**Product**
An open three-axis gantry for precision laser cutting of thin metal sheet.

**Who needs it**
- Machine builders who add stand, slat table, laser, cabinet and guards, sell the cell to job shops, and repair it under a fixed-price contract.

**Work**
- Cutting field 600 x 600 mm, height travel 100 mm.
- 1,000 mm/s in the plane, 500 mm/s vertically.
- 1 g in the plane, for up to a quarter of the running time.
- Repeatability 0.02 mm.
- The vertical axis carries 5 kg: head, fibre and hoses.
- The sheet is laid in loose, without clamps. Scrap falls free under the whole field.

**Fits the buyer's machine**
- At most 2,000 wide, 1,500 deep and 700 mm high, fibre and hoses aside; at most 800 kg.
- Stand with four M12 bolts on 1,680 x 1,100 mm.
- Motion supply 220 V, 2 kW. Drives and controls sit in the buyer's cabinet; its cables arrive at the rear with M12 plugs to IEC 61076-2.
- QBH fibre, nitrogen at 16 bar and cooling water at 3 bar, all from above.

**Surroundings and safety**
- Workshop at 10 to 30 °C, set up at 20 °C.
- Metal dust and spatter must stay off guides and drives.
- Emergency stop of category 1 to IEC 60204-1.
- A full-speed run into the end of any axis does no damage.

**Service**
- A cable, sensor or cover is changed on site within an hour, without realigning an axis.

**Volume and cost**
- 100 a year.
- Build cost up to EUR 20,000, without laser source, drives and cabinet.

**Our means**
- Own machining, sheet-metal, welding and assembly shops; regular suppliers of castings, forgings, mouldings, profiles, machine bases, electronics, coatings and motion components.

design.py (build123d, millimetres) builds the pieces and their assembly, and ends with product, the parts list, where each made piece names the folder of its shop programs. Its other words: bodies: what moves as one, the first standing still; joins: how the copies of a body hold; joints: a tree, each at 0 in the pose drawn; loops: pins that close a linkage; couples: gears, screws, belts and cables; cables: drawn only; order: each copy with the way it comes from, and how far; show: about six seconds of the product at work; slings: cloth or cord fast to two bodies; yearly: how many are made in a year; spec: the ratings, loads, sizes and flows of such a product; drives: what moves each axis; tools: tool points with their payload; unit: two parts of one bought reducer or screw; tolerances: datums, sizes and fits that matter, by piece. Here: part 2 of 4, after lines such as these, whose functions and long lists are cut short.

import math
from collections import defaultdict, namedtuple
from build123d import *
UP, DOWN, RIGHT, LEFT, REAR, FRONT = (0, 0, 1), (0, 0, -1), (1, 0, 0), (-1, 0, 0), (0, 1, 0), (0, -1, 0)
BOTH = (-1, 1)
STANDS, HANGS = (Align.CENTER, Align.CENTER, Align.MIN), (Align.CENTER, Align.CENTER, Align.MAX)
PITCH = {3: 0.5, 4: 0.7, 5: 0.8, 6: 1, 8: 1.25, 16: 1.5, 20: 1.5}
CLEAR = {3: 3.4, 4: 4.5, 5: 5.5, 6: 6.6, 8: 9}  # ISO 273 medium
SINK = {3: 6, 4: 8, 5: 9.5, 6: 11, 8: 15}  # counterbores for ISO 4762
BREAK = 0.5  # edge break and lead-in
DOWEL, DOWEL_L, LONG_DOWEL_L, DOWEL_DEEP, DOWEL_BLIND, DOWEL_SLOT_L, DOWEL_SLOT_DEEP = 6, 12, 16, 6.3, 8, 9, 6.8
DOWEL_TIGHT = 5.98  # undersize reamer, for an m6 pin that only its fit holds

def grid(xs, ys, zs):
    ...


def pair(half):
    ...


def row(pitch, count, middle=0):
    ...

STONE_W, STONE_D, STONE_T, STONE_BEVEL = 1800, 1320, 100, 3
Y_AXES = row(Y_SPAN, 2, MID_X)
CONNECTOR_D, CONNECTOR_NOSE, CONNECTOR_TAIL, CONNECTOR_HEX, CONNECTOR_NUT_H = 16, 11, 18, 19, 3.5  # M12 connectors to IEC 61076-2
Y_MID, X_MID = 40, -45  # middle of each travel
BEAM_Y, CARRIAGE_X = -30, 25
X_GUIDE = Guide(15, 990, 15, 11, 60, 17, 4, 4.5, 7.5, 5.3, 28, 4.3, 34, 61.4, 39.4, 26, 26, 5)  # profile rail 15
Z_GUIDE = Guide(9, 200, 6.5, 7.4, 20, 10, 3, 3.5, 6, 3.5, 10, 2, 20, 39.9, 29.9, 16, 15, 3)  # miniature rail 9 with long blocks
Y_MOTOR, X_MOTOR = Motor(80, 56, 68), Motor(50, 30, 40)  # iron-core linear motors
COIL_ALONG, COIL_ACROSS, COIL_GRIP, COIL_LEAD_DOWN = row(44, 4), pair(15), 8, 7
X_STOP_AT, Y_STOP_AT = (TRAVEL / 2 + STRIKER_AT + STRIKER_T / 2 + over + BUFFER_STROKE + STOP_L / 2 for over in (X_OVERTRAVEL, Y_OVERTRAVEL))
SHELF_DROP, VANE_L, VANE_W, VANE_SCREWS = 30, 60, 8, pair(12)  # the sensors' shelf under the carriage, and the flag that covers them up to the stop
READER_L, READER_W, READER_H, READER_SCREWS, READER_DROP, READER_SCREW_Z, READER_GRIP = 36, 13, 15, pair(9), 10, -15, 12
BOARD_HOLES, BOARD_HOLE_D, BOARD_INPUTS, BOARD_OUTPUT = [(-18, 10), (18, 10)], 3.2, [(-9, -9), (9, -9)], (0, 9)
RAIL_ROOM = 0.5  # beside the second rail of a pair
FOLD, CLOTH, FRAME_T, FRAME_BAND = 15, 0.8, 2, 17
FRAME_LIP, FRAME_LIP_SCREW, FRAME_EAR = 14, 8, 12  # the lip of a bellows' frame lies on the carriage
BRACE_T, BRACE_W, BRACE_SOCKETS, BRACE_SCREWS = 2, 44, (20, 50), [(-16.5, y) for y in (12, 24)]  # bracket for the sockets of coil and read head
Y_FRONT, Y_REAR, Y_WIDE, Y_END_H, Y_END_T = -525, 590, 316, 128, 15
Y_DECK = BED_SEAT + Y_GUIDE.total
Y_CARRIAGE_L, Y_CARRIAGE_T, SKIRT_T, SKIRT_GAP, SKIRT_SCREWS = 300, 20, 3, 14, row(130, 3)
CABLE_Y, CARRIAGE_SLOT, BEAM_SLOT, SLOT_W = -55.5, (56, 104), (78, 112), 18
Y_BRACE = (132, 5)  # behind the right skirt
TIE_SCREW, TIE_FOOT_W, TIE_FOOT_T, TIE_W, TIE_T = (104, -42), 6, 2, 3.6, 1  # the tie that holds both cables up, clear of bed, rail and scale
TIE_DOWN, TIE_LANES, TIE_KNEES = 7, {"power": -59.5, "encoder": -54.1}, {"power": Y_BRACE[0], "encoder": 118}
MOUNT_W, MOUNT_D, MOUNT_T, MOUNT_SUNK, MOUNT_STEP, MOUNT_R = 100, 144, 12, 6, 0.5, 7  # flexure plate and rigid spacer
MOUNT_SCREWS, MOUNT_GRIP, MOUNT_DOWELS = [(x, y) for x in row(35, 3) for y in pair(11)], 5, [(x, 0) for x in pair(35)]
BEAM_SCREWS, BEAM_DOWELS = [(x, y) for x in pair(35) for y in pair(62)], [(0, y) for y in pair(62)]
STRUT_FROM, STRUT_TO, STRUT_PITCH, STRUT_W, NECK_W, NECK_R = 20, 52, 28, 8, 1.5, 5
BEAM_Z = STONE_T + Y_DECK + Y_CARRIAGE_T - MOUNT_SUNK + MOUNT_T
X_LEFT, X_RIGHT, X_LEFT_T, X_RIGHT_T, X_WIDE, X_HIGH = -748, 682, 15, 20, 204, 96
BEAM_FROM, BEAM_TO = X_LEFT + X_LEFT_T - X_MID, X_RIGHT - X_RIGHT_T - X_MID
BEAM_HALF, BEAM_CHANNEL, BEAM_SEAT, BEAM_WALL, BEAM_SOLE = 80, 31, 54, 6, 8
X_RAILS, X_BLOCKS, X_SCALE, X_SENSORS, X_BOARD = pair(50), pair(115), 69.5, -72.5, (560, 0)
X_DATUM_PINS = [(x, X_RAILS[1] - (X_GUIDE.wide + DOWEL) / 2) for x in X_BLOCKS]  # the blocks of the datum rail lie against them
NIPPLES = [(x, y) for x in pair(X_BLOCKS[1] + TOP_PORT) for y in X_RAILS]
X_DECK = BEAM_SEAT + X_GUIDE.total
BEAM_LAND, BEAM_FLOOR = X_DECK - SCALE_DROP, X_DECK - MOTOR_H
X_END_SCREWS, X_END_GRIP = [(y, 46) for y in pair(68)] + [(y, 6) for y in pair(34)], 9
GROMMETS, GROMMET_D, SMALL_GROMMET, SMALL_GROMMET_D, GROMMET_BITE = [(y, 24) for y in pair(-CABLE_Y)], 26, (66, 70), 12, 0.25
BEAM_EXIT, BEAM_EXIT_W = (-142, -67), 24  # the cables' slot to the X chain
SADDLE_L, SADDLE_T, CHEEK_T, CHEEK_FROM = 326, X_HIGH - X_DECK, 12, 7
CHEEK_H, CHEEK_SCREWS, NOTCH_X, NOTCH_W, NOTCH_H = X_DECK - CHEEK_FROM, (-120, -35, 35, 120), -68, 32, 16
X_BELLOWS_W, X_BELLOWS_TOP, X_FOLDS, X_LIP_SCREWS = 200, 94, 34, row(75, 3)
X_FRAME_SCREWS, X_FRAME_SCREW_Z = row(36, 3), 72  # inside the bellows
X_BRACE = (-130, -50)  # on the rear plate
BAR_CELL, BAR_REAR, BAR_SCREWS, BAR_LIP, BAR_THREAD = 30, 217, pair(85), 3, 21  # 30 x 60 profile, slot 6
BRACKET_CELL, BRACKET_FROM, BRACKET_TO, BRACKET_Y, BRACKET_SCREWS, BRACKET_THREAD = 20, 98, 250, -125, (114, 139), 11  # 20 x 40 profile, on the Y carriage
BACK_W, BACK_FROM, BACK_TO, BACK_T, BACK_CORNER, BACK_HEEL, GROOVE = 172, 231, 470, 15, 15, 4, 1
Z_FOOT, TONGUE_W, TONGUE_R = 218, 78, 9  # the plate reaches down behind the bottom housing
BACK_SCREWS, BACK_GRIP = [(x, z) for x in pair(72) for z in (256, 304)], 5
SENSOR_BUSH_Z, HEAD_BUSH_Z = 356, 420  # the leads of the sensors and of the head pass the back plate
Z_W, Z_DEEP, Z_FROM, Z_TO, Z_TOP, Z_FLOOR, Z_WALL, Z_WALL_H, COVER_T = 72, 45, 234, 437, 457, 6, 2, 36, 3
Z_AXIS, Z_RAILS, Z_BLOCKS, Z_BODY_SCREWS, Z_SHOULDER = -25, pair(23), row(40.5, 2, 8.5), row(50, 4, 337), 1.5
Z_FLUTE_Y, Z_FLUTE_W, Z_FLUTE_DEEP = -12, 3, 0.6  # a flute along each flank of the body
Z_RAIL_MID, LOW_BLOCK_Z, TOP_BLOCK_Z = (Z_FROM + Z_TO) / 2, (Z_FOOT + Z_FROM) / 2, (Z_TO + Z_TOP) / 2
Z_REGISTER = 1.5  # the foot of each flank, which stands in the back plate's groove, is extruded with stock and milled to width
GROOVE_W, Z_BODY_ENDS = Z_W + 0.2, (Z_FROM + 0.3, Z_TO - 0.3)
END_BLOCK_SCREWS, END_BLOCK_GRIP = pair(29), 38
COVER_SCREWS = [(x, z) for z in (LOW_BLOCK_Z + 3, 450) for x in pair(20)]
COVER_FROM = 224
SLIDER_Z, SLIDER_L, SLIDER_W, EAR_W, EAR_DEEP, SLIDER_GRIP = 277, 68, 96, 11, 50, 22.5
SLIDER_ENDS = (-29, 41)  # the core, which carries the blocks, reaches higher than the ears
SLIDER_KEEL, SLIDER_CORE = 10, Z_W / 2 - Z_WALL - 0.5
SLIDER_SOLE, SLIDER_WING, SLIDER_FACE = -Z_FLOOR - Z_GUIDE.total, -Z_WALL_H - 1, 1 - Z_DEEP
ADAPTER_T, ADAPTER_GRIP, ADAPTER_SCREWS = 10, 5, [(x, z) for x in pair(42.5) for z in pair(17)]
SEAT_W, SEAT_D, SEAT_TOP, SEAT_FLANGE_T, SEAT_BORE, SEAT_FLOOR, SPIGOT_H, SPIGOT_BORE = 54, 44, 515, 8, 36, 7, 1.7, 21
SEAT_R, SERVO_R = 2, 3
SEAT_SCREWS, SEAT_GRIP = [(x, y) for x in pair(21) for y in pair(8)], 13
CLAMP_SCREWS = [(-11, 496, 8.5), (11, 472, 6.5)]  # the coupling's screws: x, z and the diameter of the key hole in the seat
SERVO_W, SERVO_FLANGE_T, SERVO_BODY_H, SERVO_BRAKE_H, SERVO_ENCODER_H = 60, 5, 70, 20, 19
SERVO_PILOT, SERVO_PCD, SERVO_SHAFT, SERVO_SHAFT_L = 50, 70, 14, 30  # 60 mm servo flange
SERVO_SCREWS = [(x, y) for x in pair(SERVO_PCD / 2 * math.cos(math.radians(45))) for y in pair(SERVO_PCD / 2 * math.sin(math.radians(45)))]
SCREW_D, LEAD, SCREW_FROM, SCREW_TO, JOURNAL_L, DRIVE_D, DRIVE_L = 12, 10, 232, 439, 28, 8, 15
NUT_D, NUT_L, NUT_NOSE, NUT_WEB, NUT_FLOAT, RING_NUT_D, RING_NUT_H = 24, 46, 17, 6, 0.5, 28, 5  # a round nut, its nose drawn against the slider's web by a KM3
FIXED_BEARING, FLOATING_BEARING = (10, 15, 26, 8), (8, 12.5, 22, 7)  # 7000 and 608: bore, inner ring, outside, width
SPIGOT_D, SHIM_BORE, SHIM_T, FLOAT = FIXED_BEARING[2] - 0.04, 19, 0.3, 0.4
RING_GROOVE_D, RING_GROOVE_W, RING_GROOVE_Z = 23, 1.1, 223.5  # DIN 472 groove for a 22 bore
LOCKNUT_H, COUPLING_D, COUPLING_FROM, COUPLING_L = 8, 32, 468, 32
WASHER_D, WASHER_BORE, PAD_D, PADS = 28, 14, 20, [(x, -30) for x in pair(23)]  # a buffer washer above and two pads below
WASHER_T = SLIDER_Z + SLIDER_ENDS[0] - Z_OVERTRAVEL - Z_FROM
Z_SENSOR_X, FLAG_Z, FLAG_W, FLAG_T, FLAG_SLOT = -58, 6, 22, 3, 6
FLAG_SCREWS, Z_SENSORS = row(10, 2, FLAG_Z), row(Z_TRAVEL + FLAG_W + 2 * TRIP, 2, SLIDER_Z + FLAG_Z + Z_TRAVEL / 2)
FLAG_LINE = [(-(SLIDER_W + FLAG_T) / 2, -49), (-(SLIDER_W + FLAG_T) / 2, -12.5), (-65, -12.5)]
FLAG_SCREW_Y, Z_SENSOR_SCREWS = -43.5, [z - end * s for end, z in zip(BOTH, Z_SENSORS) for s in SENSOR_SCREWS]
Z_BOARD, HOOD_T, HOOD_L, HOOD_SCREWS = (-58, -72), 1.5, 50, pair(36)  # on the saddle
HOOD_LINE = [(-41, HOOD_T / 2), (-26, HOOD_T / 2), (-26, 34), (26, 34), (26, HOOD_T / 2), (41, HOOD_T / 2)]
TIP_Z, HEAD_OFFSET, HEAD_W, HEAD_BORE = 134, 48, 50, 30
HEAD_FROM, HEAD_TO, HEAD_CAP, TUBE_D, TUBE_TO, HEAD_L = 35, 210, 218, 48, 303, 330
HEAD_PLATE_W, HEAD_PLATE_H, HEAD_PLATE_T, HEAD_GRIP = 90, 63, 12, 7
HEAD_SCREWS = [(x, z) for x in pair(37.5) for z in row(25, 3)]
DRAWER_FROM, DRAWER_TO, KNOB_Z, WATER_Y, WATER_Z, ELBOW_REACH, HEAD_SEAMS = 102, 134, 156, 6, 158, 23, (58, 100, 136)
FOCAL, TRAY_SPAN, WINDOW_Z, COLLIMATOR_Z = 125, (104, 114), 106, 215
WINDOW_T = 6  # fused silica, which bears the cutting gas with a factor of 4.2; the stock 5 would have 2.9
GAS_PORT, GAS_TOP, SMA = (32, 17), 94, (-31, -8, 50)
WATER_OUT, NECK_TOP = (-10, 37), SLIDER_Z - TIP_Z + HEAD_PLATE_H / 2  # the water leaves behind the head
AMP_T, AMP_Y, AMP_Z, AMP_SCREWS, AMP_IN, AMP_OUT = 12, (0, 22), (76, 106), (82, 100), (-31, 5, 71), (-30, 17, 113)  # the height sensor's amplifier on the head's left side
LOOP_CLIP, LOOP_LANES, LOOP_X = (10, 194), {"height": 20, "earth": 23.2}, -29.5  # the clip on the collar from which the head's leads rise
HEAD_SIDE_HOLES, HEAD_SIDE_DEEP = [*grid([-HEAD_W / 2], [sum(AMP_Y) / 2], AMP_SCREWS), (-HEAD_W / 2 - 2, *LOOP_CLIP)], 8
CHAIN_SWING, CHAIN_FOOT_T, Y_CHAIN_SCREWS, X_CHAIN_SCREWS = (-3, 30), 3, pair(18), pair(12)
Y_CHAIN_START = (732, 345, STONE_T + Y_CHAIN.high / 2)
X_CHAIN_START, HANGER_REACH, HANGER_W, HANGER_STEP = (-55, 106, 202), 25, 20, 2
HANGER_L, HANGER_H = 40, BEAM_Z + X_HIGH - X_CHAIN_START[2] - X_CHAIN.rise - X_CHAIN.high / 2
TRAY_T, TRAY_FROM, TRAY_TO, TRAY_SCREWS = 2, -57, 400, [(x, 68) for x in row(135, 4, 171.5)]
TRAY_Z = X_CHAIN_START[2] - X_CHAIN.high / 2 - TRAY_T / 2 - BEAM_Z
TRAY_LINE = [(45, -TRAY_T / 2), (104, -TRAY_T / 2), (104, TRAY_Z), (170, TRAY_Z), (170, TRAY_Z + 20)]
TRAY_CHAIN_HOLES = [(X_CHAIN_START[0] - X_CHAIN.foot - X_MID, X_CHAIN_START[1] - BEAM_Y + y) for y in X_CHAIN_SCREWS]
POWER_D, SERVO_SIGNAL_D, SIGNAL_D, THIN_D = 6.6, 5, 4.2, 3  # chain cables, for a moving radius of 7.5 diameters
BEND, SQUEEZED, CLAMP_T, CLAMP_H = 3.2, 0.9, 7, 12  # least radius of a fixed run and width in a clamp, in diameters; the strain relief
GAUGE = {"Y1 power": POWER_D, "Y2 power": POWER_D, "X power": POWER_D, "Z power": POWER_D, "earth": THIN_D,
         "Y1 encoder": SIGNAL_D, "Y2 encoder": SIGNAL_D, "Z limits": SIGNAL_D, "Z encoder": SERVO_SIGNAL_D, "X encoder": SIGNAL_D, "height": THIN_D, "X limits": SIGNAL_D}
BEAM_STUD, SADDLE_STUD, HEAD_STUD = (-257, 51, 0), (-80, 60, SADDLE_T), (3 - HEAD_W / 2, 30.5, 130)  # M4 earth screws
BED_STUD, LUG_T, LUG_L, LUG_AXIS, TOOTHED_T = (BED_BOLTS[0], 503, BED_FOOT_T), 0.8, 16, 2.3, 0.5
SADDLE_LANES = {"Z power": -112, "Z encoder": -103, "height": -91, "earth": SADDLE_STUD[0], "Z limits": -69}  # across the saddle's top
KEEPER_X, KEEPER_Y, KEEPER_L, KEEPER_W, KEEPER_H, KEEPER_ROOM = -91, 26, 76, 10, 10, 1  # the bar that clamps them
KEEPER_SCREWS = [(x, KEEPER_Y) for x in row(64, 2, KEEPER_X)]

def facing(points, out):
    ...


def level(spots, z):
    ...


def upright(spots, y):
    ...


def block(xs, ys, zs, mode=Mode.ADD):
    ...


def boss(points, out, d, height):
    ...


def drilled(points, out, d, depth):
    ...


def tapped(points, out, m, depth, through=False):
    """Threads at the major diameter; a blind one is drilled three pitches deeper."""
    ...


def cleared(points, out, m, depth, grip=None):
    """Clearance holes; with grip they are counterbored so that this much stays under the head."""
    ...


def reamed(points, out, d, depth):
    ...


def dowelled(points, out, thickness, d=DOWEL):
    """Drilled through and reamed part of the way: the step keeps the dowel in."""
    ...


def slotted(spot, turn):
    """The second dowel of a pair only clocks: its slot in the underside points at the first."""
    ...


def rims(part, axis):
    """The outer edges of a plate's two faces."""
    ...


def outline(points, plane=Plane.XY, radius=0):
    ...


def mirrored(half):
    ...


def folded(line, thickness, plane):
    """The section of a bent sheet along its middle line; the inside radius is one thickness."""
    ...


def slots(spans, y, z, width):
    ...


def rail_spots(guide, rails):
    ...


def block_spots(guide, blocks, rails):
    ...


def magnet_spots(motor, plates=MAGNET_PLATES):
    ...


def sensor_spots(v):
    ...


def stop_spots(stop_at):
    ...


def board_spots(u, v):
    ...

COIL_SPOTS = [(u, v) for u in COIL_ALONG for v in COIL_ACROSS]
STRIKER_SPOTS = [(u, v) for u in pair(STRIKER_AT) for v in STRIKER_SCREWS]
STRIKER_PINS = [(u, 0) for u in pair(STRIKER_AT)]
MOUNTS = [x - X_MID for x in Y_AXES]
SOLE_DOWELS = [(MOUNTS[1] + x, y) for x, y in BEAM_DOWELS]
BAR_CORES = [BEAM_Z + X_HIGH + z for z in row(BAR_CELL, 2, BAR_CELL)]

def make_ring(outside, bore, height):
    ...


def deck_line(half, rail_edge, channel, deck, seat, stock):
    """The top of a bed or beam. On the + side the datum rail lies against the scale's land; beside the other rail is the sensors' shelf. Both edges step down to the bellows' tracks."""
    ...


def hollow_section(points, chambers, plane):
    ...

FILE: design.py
def beam_mount():
    """The middle strip bears on the carriage and the outer strips carry the beam, which the middle one clears by a step."""
    middle = MOUNT_T - MOUNT_STEP
    with BuildPart() as mount:
        with BuildSketch():
            RectangleRounded(MOUNT_W, MOUNT_D, MOUNT_R)
        extrude(amount=MOUNT_T)
        block(pair(MOUNT_W), pair(STRUT_TO), (middle, MOUNT_T), Mode.SUBTRACT)
        cleared(level(MOUNT_SCREWS, middle), UP, 6, middle, MOUNT_GRIP)
        dowelled([(*MOUNT_DOWELS[0], 0)], DOWN, middle)
        slotted(MOUNT_DOWELS[1], 0)
        tapped(level(BEAM_SCREWS, MOUNT_T), UP, 8, MOUNT_T, through=True)
    return mount.part


def make_rigid_spacer():
    with BuildPart() as spacer:
        add(beam_mount())
        dowelled(level(BEAM_DOWELS, MOUNT_T), UP, MOUNT_T)
    return spacer.part


def flexure_windows():
    """Ten windows leave eight struts, each necked at both ends."""
    with BuildSketch() as windows:
        with GridLocations(STRUT_PITCH, STRUT_FROM + STRUT_TO, 5, 2):
            Rectangle(STRUT_PITCH - STRUT_W, STRUT_TO - STRUT_FROM - 2 * NECK_R)
            with GridLocations(1, STRUT_TO - STRUT_FROM - 2 * NECK_R, 1, 2):
                SlotOverall(STRUT_PITCH - NECK_W, 2 * NECK_R)
    return windows.sketch


def make_flexure_plate():
    with BuildPart() as flexure:
        add(beam_mount())
        for side in BOTH:
            block(pair(MOUNT_W), (side * STRUT_FROM, side * MOUNT_D), (0, MOUNT_STEP), Mode.SUBTRACT)
        extrude(flexure_windows(), MOUNT_T, mode=Mode.SUBTRACT)
    return flexure.part


def grooved_section(cell, lip, inner, deep, core, plane=Plane.XY):
    """A T-slot profile of two square cells, one above the other, with six grooves that open 6.2 wide."""
    half = cell / 2
    groove = mirrored([(3.1, half + 1), (3.1, half - lip), (inner / 2, half - lip), (inner / 2, half - deep + 2.5), (inner / 2 - 2.5, half - deep)])
    with BuildSketch(plane) as section:
        RectangleRounded(cell, 2 * cell, 2)
        with Locations(*[Location((0, end * half, 0), (0, 0, turn)) for end in BOTH for turn in (90, -90, 90 - 90 * end)]):
            Polygon(*reversed(groove), align=None, mode=Mode.SUBTRACT)
        with Locations((0, -half), (0, half)):
            Circle(core / 2, mode=Mode.SUBTRACT)
    return section.sketch


def bar_section(plane=Plane.XY):
    return grooved_section(BAR_CELL, BAR_LIP, 13, 9.2, 8 - PITCH[8], plane)


def bracket_section(plane=Plane.XY):
    return grooved_section(BRACKET_CELL, 1.8, 10.5, 6, 5 - PITCH[5], plane)


BRACKET_CHAIN_HOLES = [Y_CHAIN_START[0] - Y_AXES[1] + x for x in Y_CHAIN_SCREWS]


def make_chain_bracket():
    with BuildPart() as bracket:
        extrude(bracket_section(Plane((BRACKET_FROM, 0, 0), x_dir=UP, z_dir=RIGHT)), BRACKET_TO - BRACKET_FROM)
        cleared(grid(BRACKET_SCREWS, [0], [BRACKET_CELL / 2]), UP, 5, BRACKET_CELL)
        tapped(grid(BRACKET_CHAIN_HOLES, [0], [BRACKET_CELL / 2]), UP, 5, BRACKET_THREAD)
    return bracket.part


# ================================================================ X axis
def beam_section(stock=0, plane=Plane.XY):
    deck = deck_line(BEAM_HALF, X_RAILS[1] + X_GUIDE.size / 2, BEAM_CHANNEL, X_DECK, BEAM_SEAT, stock)
    chambers = [(-BEAM_CHANNEL, BEAM_CHANNEL, BEAM_SOLE, BEAM_FLOOR - 10), (BEAM_CHANNEL + BEAM_WALL, BEAM_HALF - BEAM_WALL, BEAM_SOLE, BEAM_SEAT - 14)]
    return hollow_section([(BEAM_HALF, -stock)] + deck + [(-BEAM_HALF, -stock)], chambers, plane)


def beam_slots():
    """The cables of both Y carriages come in through the sole, and those of the X chain leave through it."""
    return slots([(x + BEAM_SLOT[0], x + BEAM_SLOT[1]) for x in MOUNTS], CABLE_Y, 0, SLOT_W) + slots([BEAM_EXIT], -CABLE_Y, 0, BEAM_EXIT_W)


def make_beam():
    bolts = [(x0 + x, y) for x0 in MOUNTS for x, y in BEAM_SCREWS]
    with BuildPart() as beam:
        extrude(beam_section(plane=Plane.YZ.offset(BEAM_FROM)), BEAM_TO - BEAM_FROM, dir=RIGHT)
        cleared(level(bolts, BEAM_SOLE), UP, 8, BEAM_SOLE)
        drilled(level(bolts, BEAM_LAND), UP, SINK[8], 20)  # the bolts drop through the deck
        dowelled([(*SOLE_DOWELS[0], 0)], DOWN, BEAM_SOLE)
        slotted(SOLE_DOWELS[1], 90)
        tapped(level(rail_spots(X_GUIDE, X_RAILS), BEAM_SEAT), UP, 4, 14, through=True)
        tapped(level(magnet_spots(X_MOTOR), BEAM_FLOOR), UP, 5, 10, through=True)
        tapped(level(stop_spots(X_STOP_AT), BEAM_FLOOR), UP, 6, 10, through=True)
        tapped(level(sensor_spots(X_SENSORS), X_DECK - SHELF_DROP) + level(board_spots(*X_BOARD), BEAM_FLOOR), UP, 3, 6)
        tapped(level(TRAY_SCREWS, 0) + [BEAM_STUD], DOWN, 4, BEAM_SOLE, through=True)
        extrude(beam_slots(), BEAM_SOLE, mode=Mode.SUBTRACT)
        tapped([(BEAM_FROM, y, z) for y, z in X_END_SCREWS], LEFT, 5, 12.5)
        tapped([(BEAM_TO, y, z) for y, z in X_END_SCREWS], RIGHT, 5, 12.5)
    return beam.part


def beam_end_plate(thickness):
    with BuildPart() as plate:
        block((0, thickness), pair(X_WIDE / 2), (0, X_HIGH))
        chamfer(rims(plate, Axis.X), BREAK)
        cleared([(thickness, y, z) for y, z in X_END_SCREWS], RIGHT, 5, thickness, X_END_GRIP)
        tapped(grid([0], X_FRAME_SCREWS, [X_FRAME_SCREW_Z]), LEFT, 4, 9.5)
    return plate.part


def make_left_end_plate():
    return beam_end_plate(X_LEFT_T)


def make_right_end_plate():
    with BuildPart() as plate:
        add(beam_end_plate(X_RIGHT_T))
        reamed([(X_RIGHT_T, y, z) for y, z in GROMMETS], RIGHT, GROMMET_D, X_RIGHT_T)
        reamed([(X_RIGHT_T, *SMALL_GROMMET)], RIGHT, SMALL_GROMMET_D, X_RIGHT_T)
    return plate.part


def make_x_saddle():
    with BuildPart() as saddle:
        Box(SADDLE_L, X_WIDE, SADDLE_T, align=STANDS)
        chamfer(rims(saddle, Axis.Z), BREAK)
        cleared(level(block_spots(X_GUIDE, X_BLOCKS, X_RAILS), SADDLE_T), UP, 4, SADDLE_T, 8)
        cleared(level(COIL_SPOTS + STRIKER_SPOTS, SADDLE_T), UP, 5, SADDLE_T, COIL_GRIP)
        cleared(grid(CHEEK_SCREWS, row(X_WIDE - CHEEK_T, 2), [SADDLE_T]), UP, 5, SADDLE_T, COIL_GRIP)
        cleared(grid(READER_SCREWS, [X_SCALE], [SADDLE_T]) + grid(VANE_SCREWS, [X_SENSORS], [SADDLE_T]), UP, 3, SADDLE_T, 5)
        dowelled(level(STRIKER_PINS, 0), DOWN, DOWEL_BLIND)
        dowelled(level(X_DATUM_PINS, 0), DOWN, DOWEL_BLIND, DOWEL_TIGHT)
        tapped(level(NIPPLES, SADDLE_T), UP, 6, SADDLE_T, through=True)
        cleared(grid([0], BAR_SCREWS, [0]), DOWN, 5, SADDLE_T, 12)
        tapped([(Z_BOARD[0] + x, Z_BOARD[1] + y, SADDLE_T) for x, y in BOARD_HOLES + [(x, 0) for x in HOOD_SCREWS]], UP, 3, 7.5)
        tapped([SADDLE_STUD, *level(KEEPER_SCREWS, SADDLE_T)], UP, 4, SADDLE_T, through=True)
        tapped(grid(pair(SADDLE_L / 2 - FRAME_LIP_SCREW), X_LIP_SCREWS, [SADDLE_T]), UP, 4, SADDLE_T, through=True)
    return saddle.part


def cheek():
    with BuildPart() as plate:
        Box(SADDLE_L, CHEEK_T, CHEEK_H, align=HANGS)
        chamfer(rims(plate, Axis.Y), BREAK)
        tapped(grid(CHEEK_SCREWS, [0], [0]), UP, 5, 10)
    return plate.part


def make_x_front_plate():
    with BuildPart() as plate:
        add(cheek())
        cleared([(x, CHEEK_T / 2, z - BEAM_Z - X_DECK) for x, z in BACK_SCREWS], REAR, 6, CHEEK_T, BACK_GRIP)
    return plate.part


def cable_notch():
    with BuildSketch(Plane.XZ) as notch:
        with Locations((NOTCH_X, 0)):
            RectangleRounded(NOTCH_W, 2 * NOTCH_H, 6)
    return notch.sketch


def make_x_rear_plate():
    with BuildPart() as plate:
        add(cheek())
        extrude(cable_notch(), CHEEK_T, both=True, mode=Mode.SUBTRACT)
        tapped([(X_BRACE[0] - y, CHEEK_T / 2, X_BRACE[1] - x) for x, y in BRACE_SCREWS], REAR, 4, CHEEK_T, through=True)
    return plate.part


def make_support_bar():
    with BuildPart() as bar:
        extrude(bar_section(Plane.XZ.offset(X_WIDE / 2)), X_WIDE / 2 + BAR_REAR, dir=REAR)
        tapped(grid([0], [-X_WIDE / 2], row(BAR_CELL, 2)), FRONT, 8, BAR_THREAD, through=True)
    return bar.part


def make_slot_nut():
    with BuildPart() as nut:
        extrude(outline(mirrored([(3.5, -5), (5.3, -3.2), (5.3, 0), (2.95, 0), (2.95, 0.9)]), Plane.XZ), 8.5, both=True)
        Hole(2.5)
    return nut.part


def make_chain_hanger():
    with BuildPart() as hanger:
        block((-HANGER_REACH - HANGER_W / 2, HANGER_W / 2), pair(HANGER_L / 2), (-HANGER_H, 0))
        chamfer(rims(hanger, Axis.Z), BREAK)
        block((HANGER_W / 2 - HANGER_REACH, HANGER_W), pair(HANGER_L), (-HANGER_H, HANGER_STEP - HANGER_H), Mode.SUBTRACT)  # clears the last link
        cleared(grid([0], X_CHAIN_SCREWS, [-HANGER_H]), DOWN, 5, HANGER_H, 12)
        tapped(grid([-HANGER_REACH], X_CHAIN_SCREWS, [-HANGER_H]), DOWN, 5, 10.5)
    return hanger.part


def make_cable_clamp_bar():
    with BuildPart() as bar:
        block(row(KEEPER_L, 2, KEEPER_X), row(KEEPER_W, 2, KEEPER_Y), (0, KEEPER_H))
        for name, x in SADDLE_LANES.items():
            block(row(GAUGE[name] + KEEPER_ROOM, 2, x), row(KEEPER_W, 2, KEEPER_Y), (0, SQUEEZED * GAUGE[name]), Mode.SUBTRACT)
        cleared(level(KEEPER_SCREWS, KEEPER_H), UP, 4, KEEPER_H)
    return bar.part


def make_chain_tray():
    with BuildPart() as tray:
        extrude(folded(TRAY_LINE, TRAY_T, Plane.YZ.offset(TRAY_FROM)), TRAY_TO - TRAY_FROM, dir=RIGHT)
        cleared(level(TRAY_SCREWS, 0), UP, 4, TRAY_T)
        cleared(level(TRAY_CHAIN_HOLES, TRAY_Z + TRAY_T / 2), UP, 5, TRAY_T)
    return tray.part


def make_board_hood():
    with BuildPart() as hood:
        extrude(folded(HOOD_LINE, HOOD_T, Plane.YZ), HOOD_L / 2, both=True)
        cleared(grid([0], HOOD_SCREWS, [HOOD_T]), UP, 3, HOOD_T)
    return hood.part


# ================================================================ Z axis
def back_outline():
    half, tongue = BACK_W / 2, TONGUE_W / 2
    with BuildSketch(Plane.XZ.offset(GROOVE)) as plate:
        Polygon(*mirrored([(tongue, Z_FOOT), (tongue, BACK_FROM), (half - BACK_HEEL, BACK_FROM), (half, BACK_FROM + BACK_HEEL),
                           (half, BACK_TO - BACK_CORNER), (half - BACK_CORNER, BACK_TO)]), align=None)
        fillet([v for v in plate.vertices() if math.isclose(abs(v.X), tongue) and math.isclose(v.Y, BACK_FROM)], TONGUE_R)
    return plate.sketch


def make_z_back_plate():
    with BuildPart() as plate:
        extrude(back_outline(), BACK_T + GROOVE, dir=REAR)
        chamfer(rims(plate, Axis.Y), BREAK)
        block(pair(GROOVE_W / 2), (-GROOVE, 0), (Z_FOOT, BACK_TO), Mode.SUBTRACT)  # lines up body and bearing blocks
        tapped(upright(BACK_SCREWS, BACK_T), REAR, 6, 10.5)
        cleared(grid([0], [0], BAR_CORES), FRONT, 8, BACK_T, 6.5)
        tapped(grid([0], [0], Z_BODY_SCREWS), FRONT, 5, 9)
        tapped(grid(END_BLOCK_SCREWS, [0], (LOW_BLOCK_Z, TOP_BLOCK_Z)), FRONT, 6, BACK_T, through=True)
        dowelled(grid([0], [0], (LOW_BLOCK_Z, TOP_BLOCK_Z)), FRONT, BACK_T)
        tapped(grid([Z_SENSOR_X], [-GROOVE], Z_SENSOR_SCREWS), FRONT, 3, 6)
        reamed([(Z_SENSOR_X, BACK_T, SENSOR_BUSH_Z)], REAR, GROMMET_D, BACK_T + GROOVE)
        reamed([(Z_SENSOR_X, -GROOVE, HEAD_BUSH_Z)], FRONT, SMALL_GROMMET_D, BACK_T + GROOVE)
    return plate.part


def z_body_section(stock=0, plane=Plane.XY):
    """The right rail lies against its shoulder; the left one has room to be set parallel."""
    a, b, edge, (near, far) = Z_W / 2, Z_W / 2 - Z_WALL, Z_RAILS[1] + Z_GUIDE.size / 2 - stock, row(-Z_FLUTE_W, 2, Z_FLUTE_Y)
    foot = [(a + stock, stock), (a + stock, -Z_REGISTER), (a, -Z_REGISTER)] if stock else [(a, 0)]
    side = lambda x: [*foot, (a, near), (a - Z_FLUTE_DEEP, near), (a - Z_FLUTE_DEEP, far), (a, far), (a, -Z_WALL_H), (b, -Z_WALL_H),
                      (b, -Z_FLOOR - Z_SHOULDER), (x, -Z_FLOOR - Z_SHOULDER), (x, -Z_FLOOR - stock)]
    return outline(side(edge) + [(-x, y) for x, y in reversed(side(edge + RAIL_ROOM))], plane)


def make_z_body():
    with BuildPart() as body:
        extrude(z_body_section(plane=Plane.XY.offset(Z_BODY_ENDS[0])), Z_BODY_ENDS[1] - Z_BODY_ENDS[0], dir=UP)
        cleared(grid([0], [-Z_FLOOR], Z_BODY_SCREWS), FRONT, 5, Z_FLOOR)
        tapped([(x, -Z_FLOOR, Z_RAIL_MID + z) for z, x in rail_spots(Z_GUIDE, Z_RAILS)], FRONT, 3, Z_FLOOR, through=True)
    return body.part


def housing_outline(z=0):
    with BuildSketch(Plane.XY.offset(z)) as section:
        Rectangle(Z_W, Z_DEEP, align=(Align.CENTER, Align.MAX))
        chamfer(section.vertices(), BREAK)
    return section.sketch


def bearing_block(z0, z1, cover_screws):
    with BuildPart() as housing:
        extrude(housing_outline(z0), z1 - z0)
        cleared(grid(END_BLOCK_SCREWS, [-Z_DEEP], [(z0 + z1) / 2]), FRONT, 6, Z_DEEP, END_BLOCK_GRIP)
        dowelled([(0, 0, (z0 + z1) / 2)], REAR, DOWEL_BLIND)  # the dowel takes the screw's thrust
        tapped(upright(cover_screws, -Z_DEEP), FRONT, 3, 6)
    return housing.part


def make_z_top_housing():
    with BuildPart() as housing:
        add(bearing_block(Z_TO, Z_TOP, COVER_SCREWS[2:]))
        reamed([(0, Z_AXIS, Z_TOP)], UP, FIXED_BEARING[2], Z_TOP - SCREW_TO)  # H7 seat for two 7000 bearings
        drilled([(0, Z_AXIS, Z_TOP)], UP, 20, Z_TOP - Z_TO)
        cleared([(x, Z_AXIS + y, Z_TO) for x, y in SEAT_SCREWS], DOWN, 4, Z_TOP - Z_TO, SEAT_GRIP)
    return housing.part


def make_z_bottom_housing():
    with BuildPart() as housing:
        add(bearing_block(Z_FOOT, Z_FROM, COVER_SCREWS[:2]))
        reamed([(0, Z_AXIS, Z_FOOT)], DOWN, FLOATING_BEARING[2], SCREW_FROM + FLOAT - Z_FOOT)  # H7 seat, in which the 608 floats
        drilled([(0, Z_AXIS, RING_GROOVE_Z)], DOWN, RING_GROOVE_D, RING_GROOVE_W)
        drilled([(0, Z_AXIS, Z_FOOT)], DOWN, SCREW_D + 2, Z_FROM - Z_FOOT)
    return housing.part


def make_motor_seat():
    high = SEAT_TOP - Z_TOP
    with BuildPart() as seat:
        with BuildSketch():
            RectangleRounded(SEAT_W, SEAT_D, SEAT_R)
        extrude(amount=high)
        with BuildSketch(Plane.XY.offset(high)):
            RectangleRounded(SERVO_W, SERVO_W, SERVO_R)
        extrude(amount=-SEAT_FLANGE_T)
        Cylinder(SPIGOT_D / 2, SPIGOT_H, align=HANGS)  # centres the seat and clamps the outer rings
        chamfer(seat.edges().sort_by(Axis.Z)[0], BREAK)
        reamed([(0, 0, high)], UP, SERVO_PILOT, 3.5)
        drilled([(0, 0, high)], UP, SEAT_BORE, high - SEAT_FLOOR)
        drilled([(0, 0, high)], UP, SPIGOT_BORE, high + SPIGOT_H)
        tapped(level(SERVO_SCREWS, high), UP, 4, SEAT_FLANGE_T, through=True)
        tapped(level(SEAT_SCREWS, 0), DOWN, 4, 8.5)
        for x, z, d in CLAMP_SCREWS:
            drilled([(x, -SEAT_D / 2, z - Z_TOP)], FRONT, d, SEAT_D / 2)
    return seat.part


def make_z_slider():
    sole, wing, face, core = SLIDER_SOLE, SLIDER_WING, SLIDER_FACE, SLIDER_CORE
    half = [(SLIDER_KEEL, -SLIDER_KEEL), (SLIDER_KEEL, sole), (core, sole), (core, wing), (SLIDER_W / 2, wing), (SLIDER_W / 2, -EAR_DEEP),
            (SLIDER_W / 2 - EAR_W, -EAR_DEEP), (SLIDER_W / 2 - EAR_W, face)]
    with BuildPart() as slider:
        low, high = SLIDER_ENDS
        extrude(outline(mirrored(half), Plane.XY.offset(low)), high - low, dir=UP)
        for side in BOTH:
            block((side * (SLIDER_W / 2 - EAR_W), side * SLIDER_W), (0, -EAR_DEEP), (SLIDER_L / 2, high), Mode.SUBTRACT)
        reamed([(0, Z_AXIS, low)], DOWN, NUT_D + NUT_FLOAT, high - low - NUT_WEB)  # the nut finds the screw's line before it is tightened
        drilled([(0, Z_AXIS, high)], UP, NUT_NOSE + NUT_FLOAT, NUT_WEB)
        cleared([(x, face, z) for z, x in block_spots(Z_GUIDE, Z_BLOCKS, Z_RAILS)], FRONT, 3, sole - face, SLIDER_GRIP)
        tapped(upright(ADAPTER_SCREWS, -EAR_DEEP), FRONT, 4, EAR_DEEP + wing, through=True)
        tapped(grid([-SLIDER_W / 2], [FLAG_SCREW_Y], FLAG_SCREWS), LEFT, 3, 7.5)
    return slider.part


def make_head_adapter():
    with BuildPart() as adapter:
        block(pair(SLIDER_W / 2), (-ADAPTER_T, 0), pair(SLIDER_L / 2))
        chamfer(rims(adapter, Axis.Y), BREAK)
        cleared(upright(ADAPTER_SCREWS, -ADAPTER_T), FRONT, 4, ADAPTER_T, ADAPTER_GRIP)
        tapped(upright(HEAD_SCREWS, -ADAPTER_T), FRONT, 5, ADAPTER_T, through=True)  # the head's 75 x 50 pattern
    return adapter.part


def make_z_cover():
    with BuildPart() as cover:
        with BuildSketch():
            RectangleRounded(Z_W - 1, Z_TOP - COVER_FROM, 1.5, align=(Align.CENTER, Align.MIN))
        extrude(amount=COVER_T)
        cleared([(x, z - COVER_FROM, COVER_T) for x, z in COVER_SCREWS], UP, 3, COVER_T)
    return cover.part

def make_z_flag():
    with BuildPart() as flag:
        extrude(folded(FLAG_LINE, FLAG_T, Plane.XY.offset(FLAG_Z)), FLAG_W / 2, both=True)
        with BuildSketch(Plane.YZ.offset(-SLIDER_W / 2)):  # slots that set where the sensors trip
            with Locations(*[(FLAG_SCREW_Y, z) for z in FLAG_SCREWS]):
                SlotOverall(FLAG_SLOT, CLEAR[3], rotation=90)
        extrude(amount=-FLAG_T, mode=Mode.SUBTRACT)
    return flag.part


def make_z_upper_buffer():
    return make_ring(WASHER_D, WASHER_BORE, WASHER_T)


def make_z_lower_buffer():
    with BuildPart() as pad:
        Cylinder(PAD_D / 2, WASHER_T, align=STANDS)
    return pad.part


def make_ball_screw():
    thread, (end, _, _, wide) = SCREW_TO - SCREW_FROM, FLOATING_BEARING
    with BuildPart() as screw:
        Cylinder(SCREW_D / 2, thread, align=STANDS)
        boss([(0, 0, thread)], UP, FIXED_BEARING[0], JOURNAL_L)
        boss([(0, 0, thread + JOURNAL_L)], UP, DRIVE_D, DRIVE_L)
        Cylinder(end / 2, wide + 3, align=HANGS)
        chamfer(rims(screw, Axis.Z), BREAK)
        with BuildSketch(Plane.XY.offset(-wide)):  # DIN 471 groove
            Circle(end)
            Circle(3.8, mode=Mode.SUBTRACT)
        extrude(amount=-0.9, mode=Mode.SUBTRACT)
    return screw.part


def make_ball_nut():
    with BuildPart() as nut:
        Cylinder(NUT_D / 2, NUT_L, align=HANGS)
        Cylinder(NUT_NOSE / 2, NUT_WEB + RING_NUT_H, align=STANDS)
        chamfer(rims(nut, Axis.Z), BREAK)
        Hole(SCREW_D / 2 + 0.2)
        drilled(grid(pair(9), [0], [-NUT_L]), DOWN, 2.5, 3)  # for a pin spanner
    return nut.part


def make_ring_nut():
    with BuildPart() as nut:
        add(make_ring(RING_NUT_D, NUT_NOSE, RING_NUT_H))
        with PolarLocations(RING_NUT_D / 2, 4):
            Box(4, 4, RING_NUT_H, align=STANDS, mode=Mode.SUBTRACT)
    return nut.part


def make_inner_ring(bore, ring, outside, width):
    return make_ring(ring, bore, width)


def make_outer_ring(bore, ring, outside, width):
    with BuildPart() as outer:
        add(make_ring(outside, ring + 0.1, width))
        drilled([(0, 0, width)], UP, outside - 4.6, 0.3)  # the seals stand back
        drilled([(0, 0, 0)], DOWN, outside - 4.6, 0.3)
    return outer.part


def make_locknut():
    with BuildPart() as nut:
        Cylinder(7, 1, align=STANDS)
        with BuildSketch(Plane.XY.offset(1)):
            RegularPolygon(8, 6, major_radius=False)
        extrude(amount=LOCKNUT_H - 1)
        Hole(FIXED_BEARING[0] / 2)
    return nut.part


def make_circlip(outside, bore, thickness, gap):
    with BuildPart() as clip:
        add(make_ring(outside, bore, thickness))
        block(pair(gap / 2), (0, outside), (0, thickness), Mode.SUBTRACT)
    return clip.part


def make_coupling():
    with BuildPart() as coupling:
        boss([(0, 0, 0), (0, 0, COUPLING_L - 14)], UP, COUPLING_D, 14)
        Cylinder(COUPLING_D / 2 - 2, COUPLING_L, align=STANDS)  # disc pack
        drilled([(0, 0, COUPLING_L)], UP, SERVO_SHAFT, COUPLING_L - 14)
        Hole(DRIVE_D / 2)
        for x, z, _ in CLAMP_SCREWS:  # each hub is slit, and a screw draws it shut
            z -= COUPLING_FROM
            block((0, 2 * x), pair(0.5), (z - 6, z + 6), Mode.SUBTRACT)
            drilled([(x, -COUPLING_D / 2, z)], FRONT, 3, COUPLING_D)
            cleared([(x, -COUPLING_D / 2, z)], FRONT, 3, COUPLING_D / 2, 4)
    return coupling.part


def servo_section(z, width):
    with BuildSketch(Plane.XY.offset(z)) as section:
        Rectangle(width, width)
        chamfer(section.vertices(), 7)
        with Locations(*SERVO_SCREWS):  # flutes for the key
            Circle(6, mode=Mode.SUBTRACT)
    return section.sketch


def make_servo_stator():
    with BuildPart() as stator:
        extrude(servo_section(0, SERVO_W - 2), SERVO_BODY_H)
        with Locations((0, 0, SERVO_BODY_H / 2)):  # ribs of the housing
            with PolarLocations(SERVO_W / 2 - 1, 4):
                with GridLocations(1, 20, 1, 2):
                    Box(3, 4, SERVO_BODY_H, mode=Mode.SUBTRACT)
        with BuildSketch():
            RectangleRounded(SERVO_W, SERVO_W, SERVO_R)
        extrude(amount=SERVO_FLANGE_T)
        Cylinder(SERVO_PILOT / 2 - 0.01, 3, align=HANGS)
        block((-16, -2), (26, 46), (40, 62))  # plug for power and brake
        drilled([(0, 0, SERVO_BODY_H)], UP, 31, SERVO_BODY_H - 8)
        Hole(SERVO_SHAFT / 2 + 0.05)
        cleared(level(SERVO_SCREWS, SERVO_FLANGE_T), UP, 4, SERVO_FLANGE_T)
    return stator.part


def make_servo_rotor():
    with BuildPart() as rotor:
        boss([(0, 0, -SERVO_SHAFT_L)], UP, SERVO_SHAFT, SERVO_SHAFT_L + SERVO_BODY_H + SERVO_BRAKE_H + 6)
        chamfer(rotor.edges().sort_by(Axis.Z)[0], BREAK)
        boss([(0, 0, 10)], UP, 30, SERVO_BODY_H - 14)  # magnets
        boss([(0, 0, SERVO_BODY_H + 1)], UP, 40, 3)  # brake disc
        boss([(0, 0, SERVO_BODY_H + SERVO_BRAKE_H + 5)], UP, 34, 1)  # code disc
    return rotor.part


def make_servo_brake():
    with BuildPart() as brake:
        extrude(servo_section(0, SERVO_W - 2), SERVO_BRAKE_H)
        drilled([(0, 0, 0)], DOWN, 42, 4.3)
        Hole(SERVO_SHAFT / 2 + 0.05)
        boss([(14, 1 - SERVO_W / 2, SERVO_BRAKE_H - 3)], FRONT, 5, 1)  # earth screw
    return brake.part


def make_servo_encoder():
    with BuildPart() as encoder:
        with BuildSketch() as cap:
            Rectangle(SERVO_W - 4, SERVO_W - 4)
            chamfer(cap.vertices(), 13)
        extrude(amount=SERVO_ENCODER_H)
        chamfer(encoder.edges().group_by(Axis.Z)[-1], 2)
        block((3, 15), (26, 44), (2, 15))  # plug
        drilled([(0, 0, 0)], DOWN, 40, 12)
    return encoder.part


# ================================================================ cutting head
def head_storey(z0, z1, width, corner):
    half = width / 2
    extrude(outline(mirrored([(half - corner, -half), (half, corner - half), (half, half - corner), (half - corner, half)]), Plane.XY.offset(z0)), z1 - z0, dir=UP)


def make_head_body():
    half, plate_z = HEAD_W / 2, SLIDER_Z - TIP_Z
    with BuildPart() as body:
        head_storey(HEAD_FROM, HEAD_TO, HEAD_W, 3)
        head_storey(185, 203, HEAD_W + 4, 3)  # collar of the collimator
        for z in HEAD_SEAMS:  # joints between the head's units
            block(pair(HEAD_W), pair(HEAD_W), row(0.8, 2, z), Mode.SUBTRACT)
            head_storey(*row(0.8, 2, z), HEAD_W - 1, 3)
        with Locations((0, 0, HEAD_FROM)):  # sensing cone
            Cone(16, 22, 11, align=HANGS)
        block(pair(half - 3), (half, HEAD_OFFSET), row(HEAD_PLATE_H, 2, plate_z))
        block(pair(HEAD_PLATE_W / 2), (HEAD_OFFSET - HEAD_PLATE_T, HEAD_OFFSET), row(HEAD_PLATE_H, 2, plate_z))
        cleared([(x, HEAD_OFFSET - HEAD_PLATE_T, plate_z + z) for x, z in HEAD_SCREWS], FRONT, 5, HEAD_PLATE_T, HEAD_GRIP)
        block((half - 3, half + 15), row(16, 2, GAS_PORT[1]), (GAS_TOP - 20, GAS_TOP))  # gas block
        drilled([(*GAS_PORT, GAS_TOP)], UP, 6, 10)
        drilled([(*GAS_PORT, GAS_TOP)], UP, 4, 15)
        drilled([(*GAS_PORT, GAS_TOP - 13)], (*GAS_PORT, 0), 3.5, half)
        drilled([HEAD_STUD], LEFT, 4, 12)
        drilled(HEAD_SIDE_HOLES, LEFT, 3, HEAD_SIDE_DEEP)
        block((SMA[0] - 4, -half), (SMA[1] - 6, SMA[1] + 6), (SMA[2] - 13, SMA[2] - 5))  # socket of the height sensor
        boss([SMA], DOWN, 5, 5)
        block((-17, -1), (-half, 1 - half), (169, 184), Mode.SUBTRACT)  # recess of the focus scale
        block(pair(19), (-half, 19), TRAY_SPAN, Mode.SUBTRACT)
        boss([(0, -half, 90)], FRONT, 5, 1.5)
        drilled([(half, WATER_Y, WATER_Z)], RIGHT, 6, 7)
        drilled([(*WATER_OUT, NECK_TOP)], UP, 6, 10)
        drilled([(*WATER_OUT, NECK_TOP)], UP, 4, NECK_TOP - WATER_Z + 3)
        drilled([(*WATER_OUT, WATER_Z)], (*WATER_OUT, 0), 3.5, 17.5)
        with Locations((0, 0, WATER_Z)):  # water jacket
            Torus(21, 2, mode=Mode.SUBTRACT)
        drilled([(0, 0, HEAD_TO)], UP, HEAD_BORE, HEAD_TO - 60)
        Hole(8)
    return body.part


def make_head_collimator():
    with BuildPart() as tube:
        head_storey(HEAD_TO, HEAD_CAP, HEAD_W, 3)
        r = TUBE_D / 2
        revolve(outline([(0, HEAD_CAP), (r, HEAD_CAP), (r, 248), (r - 1, 249), (r, 250), (r, TUBE_TO - 1), (r - 1, TUBE_TO), (16, TUBE_TO), (16, 305),
                         (18, 305), (18, 318), (15, 320), (15, 324), (11, HEAD_L), (0, HEAD_L)], Plane.XZ), Axis.Z)  # tube, QBH socket and its dust cap
        with Locations((0, 0, 311.5)):
            with PolarLocations(18, 12):
                Box(2, 2.5, 10, mode=Mode.SUBTRACT)
        drilled([(0, 0, HEAD_TO)], DOWN, HEAD_BORE, 85)
    return tube.part


def make_head_drawer():
    with BuildPart() as drawer:
        block(pair(HEAD_W / 2 - 1), (-HEAD_W / 2 - 5, -HEAD_W / 2), (DRAWER_FROM, DRAWER_TO))
        chamfer(drawer.faces().sort_by(Axis.Y)[0].edges(), 2)
        block(pair(18.9), (-HEAD_W / 2, 18.9), TRAY_SPAN)
        drilled([(0, 0, DRAWER_TO)], UP, HEAD_BORE, DRAWER_TO - DRAWER_FROM)
    return drawer.part


def make_head_lens():
    with BuildPart() as lens:
        with BuildSketch(Plane.XZ):
            with BuildLine():
                Polyline((0, 5), (0, 0), (HEAD_BORE / 2, 0), (HEAD_BORE / 2, 3))
                TangentArc((0, 5), (HEAD_BORE / 2, 3), tangent=(1, 0))
            make_face()
        revolve(axis=Axis.Z)
    return lens.part


def make_head_window():
    with BuildPart() as window:
        Cylinder(HEAD_BORE / 2, WINDOW_T, align=STANDS)
    return window.part


def make_focus_scale():
    with BuildPart() as dial:
        block((-17, -1), (-HEAD_W / 2, 1 - HEAD_W / 2), (169, 184))
        with Locations(*grid([-9], [-HEAD_W / 2], row(2, 7, 176.5))):
            Box(7, 0.6, 0.4, mode=Mode.SUBTRACT)
    return dial.part


def make_focus_knob():
    with BuildPart() as knob:
        Cylinder(3.5, 7, align=STANDS)
        boss([(0, 0, 7)], UP, 11, 9)
        chamfer(knob.edges().sort_by(Axis.Z)[-1], 1)
    return knob.part


def make_lock_ring():
    with BuildPart() as ring:
        add(make_ring(33, 16, 9))
        with PolarLocations(17.5, 12):
            Cylinder(2, 9, align=STANDS, mode=Mode.SUBTRACT)
    return ring.part


def make_nozzle():
    with BuildPart() as nozzle:
        revolve(outline([(0.75, 0), (2.5, 0), (11, 7), (11, 10), (4, 10)], Plane.XZ), Axis.Z)
    return nozzle.part


def make_water_elbow():
    """The stud is screwed in by its hexagon while the leg, which swivels on it, stands still. They are drawn as one"""
    with BuildPart() as elbow:
        boss([(-5, 0, 0)], RIGHT, 6, 5)
        with BuildSketch(Plane.YZ):
            RegularPolygon(5, 6, major_radius=False)
        extrude(amount=6)
        boss([(0, 0, 0)], RIGHT, 9, ELBOW_REACH)
        boss([(ELBOW_REACH, 0, -6)], UP, 11, 28)
        boss([(ELBOW_REACH, 0, 22)], UP, 12.5, 2)
        drilled([(ELBOW_REACH, 0, 24)], UP, 6, 26)
        drilled([(-5, 0, 0)], LEFT, 3, ELBOW_REACH + 5)
    return elbow.part


def make_height_amplifier():
    face = -HEAD_W / 2
    with BuildPart() as amplifier:
        block((face - AMP_T, face), AMP_Y, AMP_Z)
        chamfer(amplifier.edges().filter_by(Axis.X), 1)
        boss([AMP_IN], UP, 6, AMP_Z[0] - AMP_IN[2])  # SMA plug
        boss([AMP_OUT], DOWN, 7, AMP_OUT[2] - AMP_Z[1])  # keyed plug, four pins
        cleared(grid([face - AMP_T], [sum(AMP_Y) / 2], AMP_SCREWS), LEFT, 3, AMP_T, 4)
    return amplifier.part


def make_loop_clip():
    face, (near, far), (y, z) = -HEAD_W / 2 - 2, LOOP_LANES.values(), LOOP_CLIP
    with BuildPart() as clip:
        block((face - 2, face), (y - 4, near), row(8, 2, z))
        block((2 * LOOP_X - face, face), (near - 3, far + 2.5), row(8, 2, z))
        drilled(grid([LOOP_X], (near, far), [z + 4]), UP, SQUEEZED * THIN_D, 8)
        block(row(0.4, 2, LOOP_X), (near, far + 3), row(8, 2, z), Mode.SUBTRACT)
        cleared([(face - 2, y, z)], LEFT, 3, 2)
    return clip.part


def make_straight_fitting():
    with BuildPart() as fitting:
        with BuildSketch():
            RegularPolygon(6, 6, major_radius=False, rotation=30)
        extrude(amount=6)
        Cylinder(5.5, 17, align=STANDS)
        Cylinder(3, 6, align=HANGS)
        drilled([(0, 0, 17)], UP, 6, 13)
        Hole(1.75)
    return fitting.part


# ================================================================ drag chains (x along a link, z toward the inside of the bend)
def chain_cheeks(chain, x, outer):
    """The round ends at a pin: the outer pair has the eyes, the inner pair the studs."""
    thick, r = chain.side / 2 - 0.1, chain.high / 2
    for side in BOTH:
        y = side * (chain.wide / 2 - (thick if outer else chain.side))
        boss([(x, y, 0)], (0, side, 0), chain.high, thick)
        block((x, x + (r + 1) * (1 if outer else -1)), (y, y + side * thick), pair(r))
        if outer:
            drilled([(x, y + side * thick, 0)], (0, side, 0), 8.2, thick)
        else:
            boss([(x, y, 0)], (0, side, 0), 8, chain.side)


def chain_sides(chain, x0, x1):
    for side in BOTH:
        block((x0, x1), (side * chain.wide / 2, side * (chain.wide / 2 - chain.side)), pair(chain.high / 2))


def make_chain_link(chain):
    r = chain.high / 2
    with BuildPart() as link:
        chain_sides(chain, r + 0.5, chain.pitch - r - 0.5)
        chain_cheeks(chain, 0, outer=True)
        chain_cheeks(chain, chain.pitch, outer=False)
        for side in BOTH:
            block(row(chain.bar, 2, chain.pitch / 2), pair(chain.wide / 2 - chain.side - 0.2), (side * r, side * (r - 2.5)))
            block((r + 0.5, (chain.pitch + chain.bar) / 2), pair(chain.wide / 2 - chain.side), (side * r, side * (r - 2.5)))
    return link.part


def make_chain_end(chain, moving, foot, screws, m):
    """An end bracket with its pin at the origin and a foot on the inside (1) or outside (-1) of the bend."""
    r, way = chain.high / 2, 1 if moving else -1
    with BuildPart() as end:
        chain_sides(chain, way * (r + 0.5), way * chain.mount)
        chain_cheeks(chain, 0, outer=moving)
        block((way * (r + 0.5), way * chain.mount), pair(chain.wide / 2), (foot * r, foot * (r - CHAIN_FOOT_T)))
        cleared(grid([way * chain.foot], screws, [foot * r]), (0, 0, foot), m, CHAIN_FOOT_T)
    return end.part


def make_cable_clamp(chain, places):
    """The strain relief of an end bracket: a rubber comb between its sides, into which each cable is pressed."""
    with BuildPart() as clamp:
        Box(CLAMP_T, chain.wide - 2 * chain.side, CLAMP_H)
        for name, y in places.items():
            drilled([(CLAMP_T / 2, y, 0)], RIGHT, SQUEEZED * GAUGE[name], CLAMP_T)
            block(pair(CLAMP_T), row(GAUGE[name] / 3, 2, y), (0, CLAMP_H), Mode.SUBTRACT)
    return clamp.part


def make_cable_tie():
    """The mount is screwed on at the bench, and the tie is drawn tight once the cables are plugged in. They are drawn as one"""
    power, encoder = (y - TIE_SCREW[1] for y in TIE_LANES.values())
    with BuildPart() as tie:
        with BuildSketch(Plane.YZ):
            for band, mode in ((TIE_T, Mode.ADD), (0, Mode.SUBTRACT)):
                with Locations((power, -TIE_DOWN)):
                    Circle(POWER_D / 2 + band, mode=mode)
                with Locations(((power + encoder) / 2, -TIE_DOWN)):
                    SlotCenterToCenter(encoder - power, SIGNAL_D + 2 * band, mode=mode)
        extrude(amount=TIE_W / 2, both=True)
        block(pair(TIE_FOOT_W / 2), (power, 4), (-TIE_FOOT_T, 0))
        block(pair(TIE_FOOT_W / 2), (power, encoder), ((POWER_D + TIE_T) / 2 - TIE_DOWN, 0))  # saddle
        cleared([(0, 0, -TIE_FOOT_T)], DOWN, 3, TIE_FOOT_T)
    return tie.part


def make_earth_lug():
    with BuildPart() as lug:
        Cylinder(4, LUG_T, align=STANDS)
        block(pair(2), (0, LUG_L), (0, LUG_T))
        boss([(0, LUG_L, LUG_AXIS)], FRONT, 4.4, 8)
        Hole(2.15)
    return lug.part


def make_toothed_washer():
    with BuildPart() as washer:
        add(make_ring(8, 4.3, TOOTHED_T))
        with PolarLocations(4, 8):
            Box(2, 1, TOOTHED_T, align=STANDS, mode=Mode.SUBTRACT)
    return washer.part


def chain_pins(chain, headings):
    pins = [(0, 0)]
    for a in map(math.radians, headings):
        pins.append((pins[-1][0] + chain.pitch * math.cos(a), pins[-1][1] + chain.pitch * math.sin(a)))
    return pins


def chain_headings(chain, reach):
    """Each link's heading when the last pin lies `reach` ahead of the first: a flat run, a bend, and a free run back."""
    shape = lambda start, turn: [min(max(chain.bend * (k - start), 0), turn) for k in range(chain.links)]
    start, turn = (chain.links + reach / chain.pitch - 180 / chain.bend) / 2, 180
    for _ in range(60):
        x, z = chain_pins(chain, shape(start, turn))[-1]
        free_run = chain.pitch * max(chain.links - start - turn / chain.bend, 1)
        start, turn = start + (reach - x) / chain.pitch / 2, turn + 0.7 * math.degrees((z - chain.rise) / free_run)
    return shape(start, turn)


def chain_bends(chain, reach):
    headings = chain_headings(chain, reach)
    return [b - a for a, b in zip([0] + headings, headings)]


# ================================================================ fasteners
def make_cap_screw(m, length):
    head, key = {3: (5.5, 2.5), 4: (7, 3), 5: (8.5, 4), 6: (10, 5), 8: (13, 6)}[m]
    with BuildPart() as screw:
        Cylinder(head / 2, m, align=STANDS)
        Cylinder(m / 2, length, align=HANGS)
        chamfer(rims(screw, Axis.Z), 0.1 * m)
        with BuildSketch(Plane.XY.offset(m)):
            RegularPolygon(key / 2, 6, major_radius=False)
        extrude(amount=-0.55 * m, mode=Mode.SUBTRACT)
    return screw.part


def make_button_screw(m, length):
    head, key = {3: (5.7, 2), 4: (7.6, 2.5), 5: (9.5, 3), 8: (14, 5)}[m]
    high = 0.55 * m
    with BuildPart() as screw:
        with BuildSketch(Plane.XZ):
            with BuildLine():
                Polyline((0.65 * key, high), (0, high), (0, -length), (0.4 * m, -length), (m / 2, 0.1 * m - length), (m / 2, 0), (head / 2, 0), (head / 2, 0.15 * high))
                RadiusArc((0.65 * key, high), (head / 2, 0.15 * high), head / 2)
            make_face()
        revolve(axis=Axis.Z)
        with BuildSketch(Plane.XY.offset(high)):
            RegularPolygon(key / 2, 6, major_radius=False)
        extrude(amount=-0.6 * high, mode=Mode.SUBTRACT)
    return screw.part


def make_nut():
    with BuildPart() as nut:
        with BuildSketch():
            RegularPolygon(4, 6, major_radius=False)
        extrude(amount=4.7)
        boss([(0, 0, 4.7)], UP, 7.3, 1.5)  # nylon collar
        Hole(2.5)
    return nut.part


def make_dowel(length):
    with BuildPart() as dowel:
        Cylinder(DOWEL / 2, length, align=STANDS)
        chamfer(rims(dowel, Axis.Z), 0.6)
    return dowel.part


# ================================================================ where each copy stands, in the order of assembly
PLACES, BODIES, JOINS = defaultdict(list), defaultdict(list, frame=[]), []
TURN = Rot(0, 0, 90)
RUN_ON = 950  # a carriage's way in along its rails
BEDS = [Pos(x, Y_MID, STONE_T) for x in Y_AXES]
Y_CARRIAGES = [Pos(x, BEAM_Y, STONE_T + Y_DECK) for x in Y_AXES]
BEAM = Pos(X_MID, BEAM_Y, BEAM_Z)
SADDLE = Pos(CARRIAGE_X, BEAM_Y, BEAM_Z + X_DECK)
Z_UNIT = Pos(CARRIAGE_X, BEAM_Y - X_WIDE / 2 - BACK_T, 0)
SLIDER = Z_UNIT * Pos(0, 0, SLIDER_Z)
SPINDLE = Z_UNIT * Pos(0, Z_AXIS, 0)
HEAD = Z_UNIT * Pos(0, -EAR_DEEP - ADAPTER_T - HEAD_OFFSET, TIP_Z)
Z_BOARD_SEAT = SADDLE * Pos(*Z_BOARD, SADDLE_T)
PANEL = Pos(0, STONE_D / 2, 0)
Y_BRACES = [carriage * Pos(*Y_BRACE) * Rot(0, 180, 0) for carriage in Y_CARRIAGES]
X_BRACE_SEAT = SADDLE * Plane((X_BRACE[0], X_WIDE / 2, X_BRACE[1]), x_dir=DOWN, z_dir=REAR).location
Y_CHAIN_PLANE = Plane(Y_CHAIN_START, x_dir=FRONT, z_dir=UP).location
X_CHAIN_PLANE = Pos(*X_CHAIN_START)
Y_BELLOWS = {"Y front bellows": (Y_FRONT + Y_END_T, BEAM_Y - Y_CARRIAGE_L / 2), "Y rear bellows": (BEAM_Y + Y_CARRIAGE_L / 2, Y_REAR - Y_END_T)}
X_BELLOWS = {"X left bellows": (X_LEFT + X_LEFT_T, CARRIAGE_X - SADDLE_L / 2), "X right bellows": (CARRIAGE_X + SADDLE_L / 2, X_RIGHT - X_RIGHT_T)}
BELLOWS_L = {name: b - a - 3 * FRAME_T for name, (a, b) in (Y_BELLOWS | X_BELLOWS).items()}


def point(at, x=0, y=0, z=0):
    return [round(v, 3) for v in (at * Pos(x, y, z)).position]


def heading(at, way):
    return [round(b - a, 3) for a, b in zip(point(at), point(at, *way))]


def place(piece, body, *spots):
    names = [f"{piece}-{len(PLACES[piece]) + k + 1}" for k in range(len(spots))]
    PLACES[piece] += spots
    BODIES[body] += names
    return names


def put(names, way=UP, travel=120):
    return {"put": names, "from": list(way), "travel": travel}


def fit(piece, body, spots, way=UP, travel=120, join=None, to=None):
    names = place(piece, body, *(spots if isinstance(spots, list) else [spots]))
    if join:
        JOINS.extend([name, to, join] for name in names)
    return put(names, way, travel)


def screws(size, body, at, points, out=UP, travel=70):
    return fit(size, body, [at * spot for spot in facing(points, out)], heading(at, out), travel)


def last(piece):
    return f"{piece}-{len(PLACES[piece])}"


def bench(name, steps, way=UP, travel=150):
    return [{"group": name, "steps": steps}, put(["@" + name], way, travel)]


def rails_on(axis, guide, body, seat, rails):
    return [fit(f"{axis} rail", body, [seat * Pos(0, v, 0) for v in rails], heading(seat, UP)),
            screws(f"Cap screw M{guide.screw}x{8 if guide is Z_GUIDE else 20}", body, seat, level(rail_spots(guide, rails), guide.high - guide.sink))]


def blocks_under(axis, guide, body, under, rails, blocks):
    return fit(f"{axis} rail block", body, [under * Pos(u, v, -guide.total) for v in rails for u in blocks], DOWN)


def dowels(body, at, points, out, into):
    """Pressed half their length into a face."""
    return fit("Dowel", body, [at * spot * Pos(0, 0, -DOWEL_L / 2) for spot in facing(points, out)], heading(at, out), 30, join="press", to=into)


def sockets(body, at, spots, out, thickness):
    """Panel sockets by kind, put through from behind and held by their nuts."""
    way, places = heading(at, out), {kind: [at * spot for spot in facing(points, out)] for kind, points in spots.items()}
    return [*[fit(f"{kind} connector", body, mine, [-v for v in way], 25) for kind, mine in places.items()],
            fit("Connector nut", body, [spot * Pos(0, 0, thickness) for mine in places.values() for spot in mine], way, 25)]


def disconnect(body, seat, kinds):
    """The short leads of a coil and a read head end in two sockets, into which the chain cables are plugged."""
    spots = {kind: [(0, 0, z)] for kind, z in zip(kinds, BRACE_SOCKETS)}
    return [fit("Socket bracket", body, seat, heading(seat, UP)), screws("Thread lock screw M4x10", body, seat, level(BRACE_SCREWS, BRACE_T)),
            *sockets(body, seat, spots, FRONT, BRACE_T),
            *[screws(f"{kind} plug", body, seat * Pos(0, -CONNECTOR_NOSE, 0), points, FRONT, 20) for kind, points in spots.items()]]
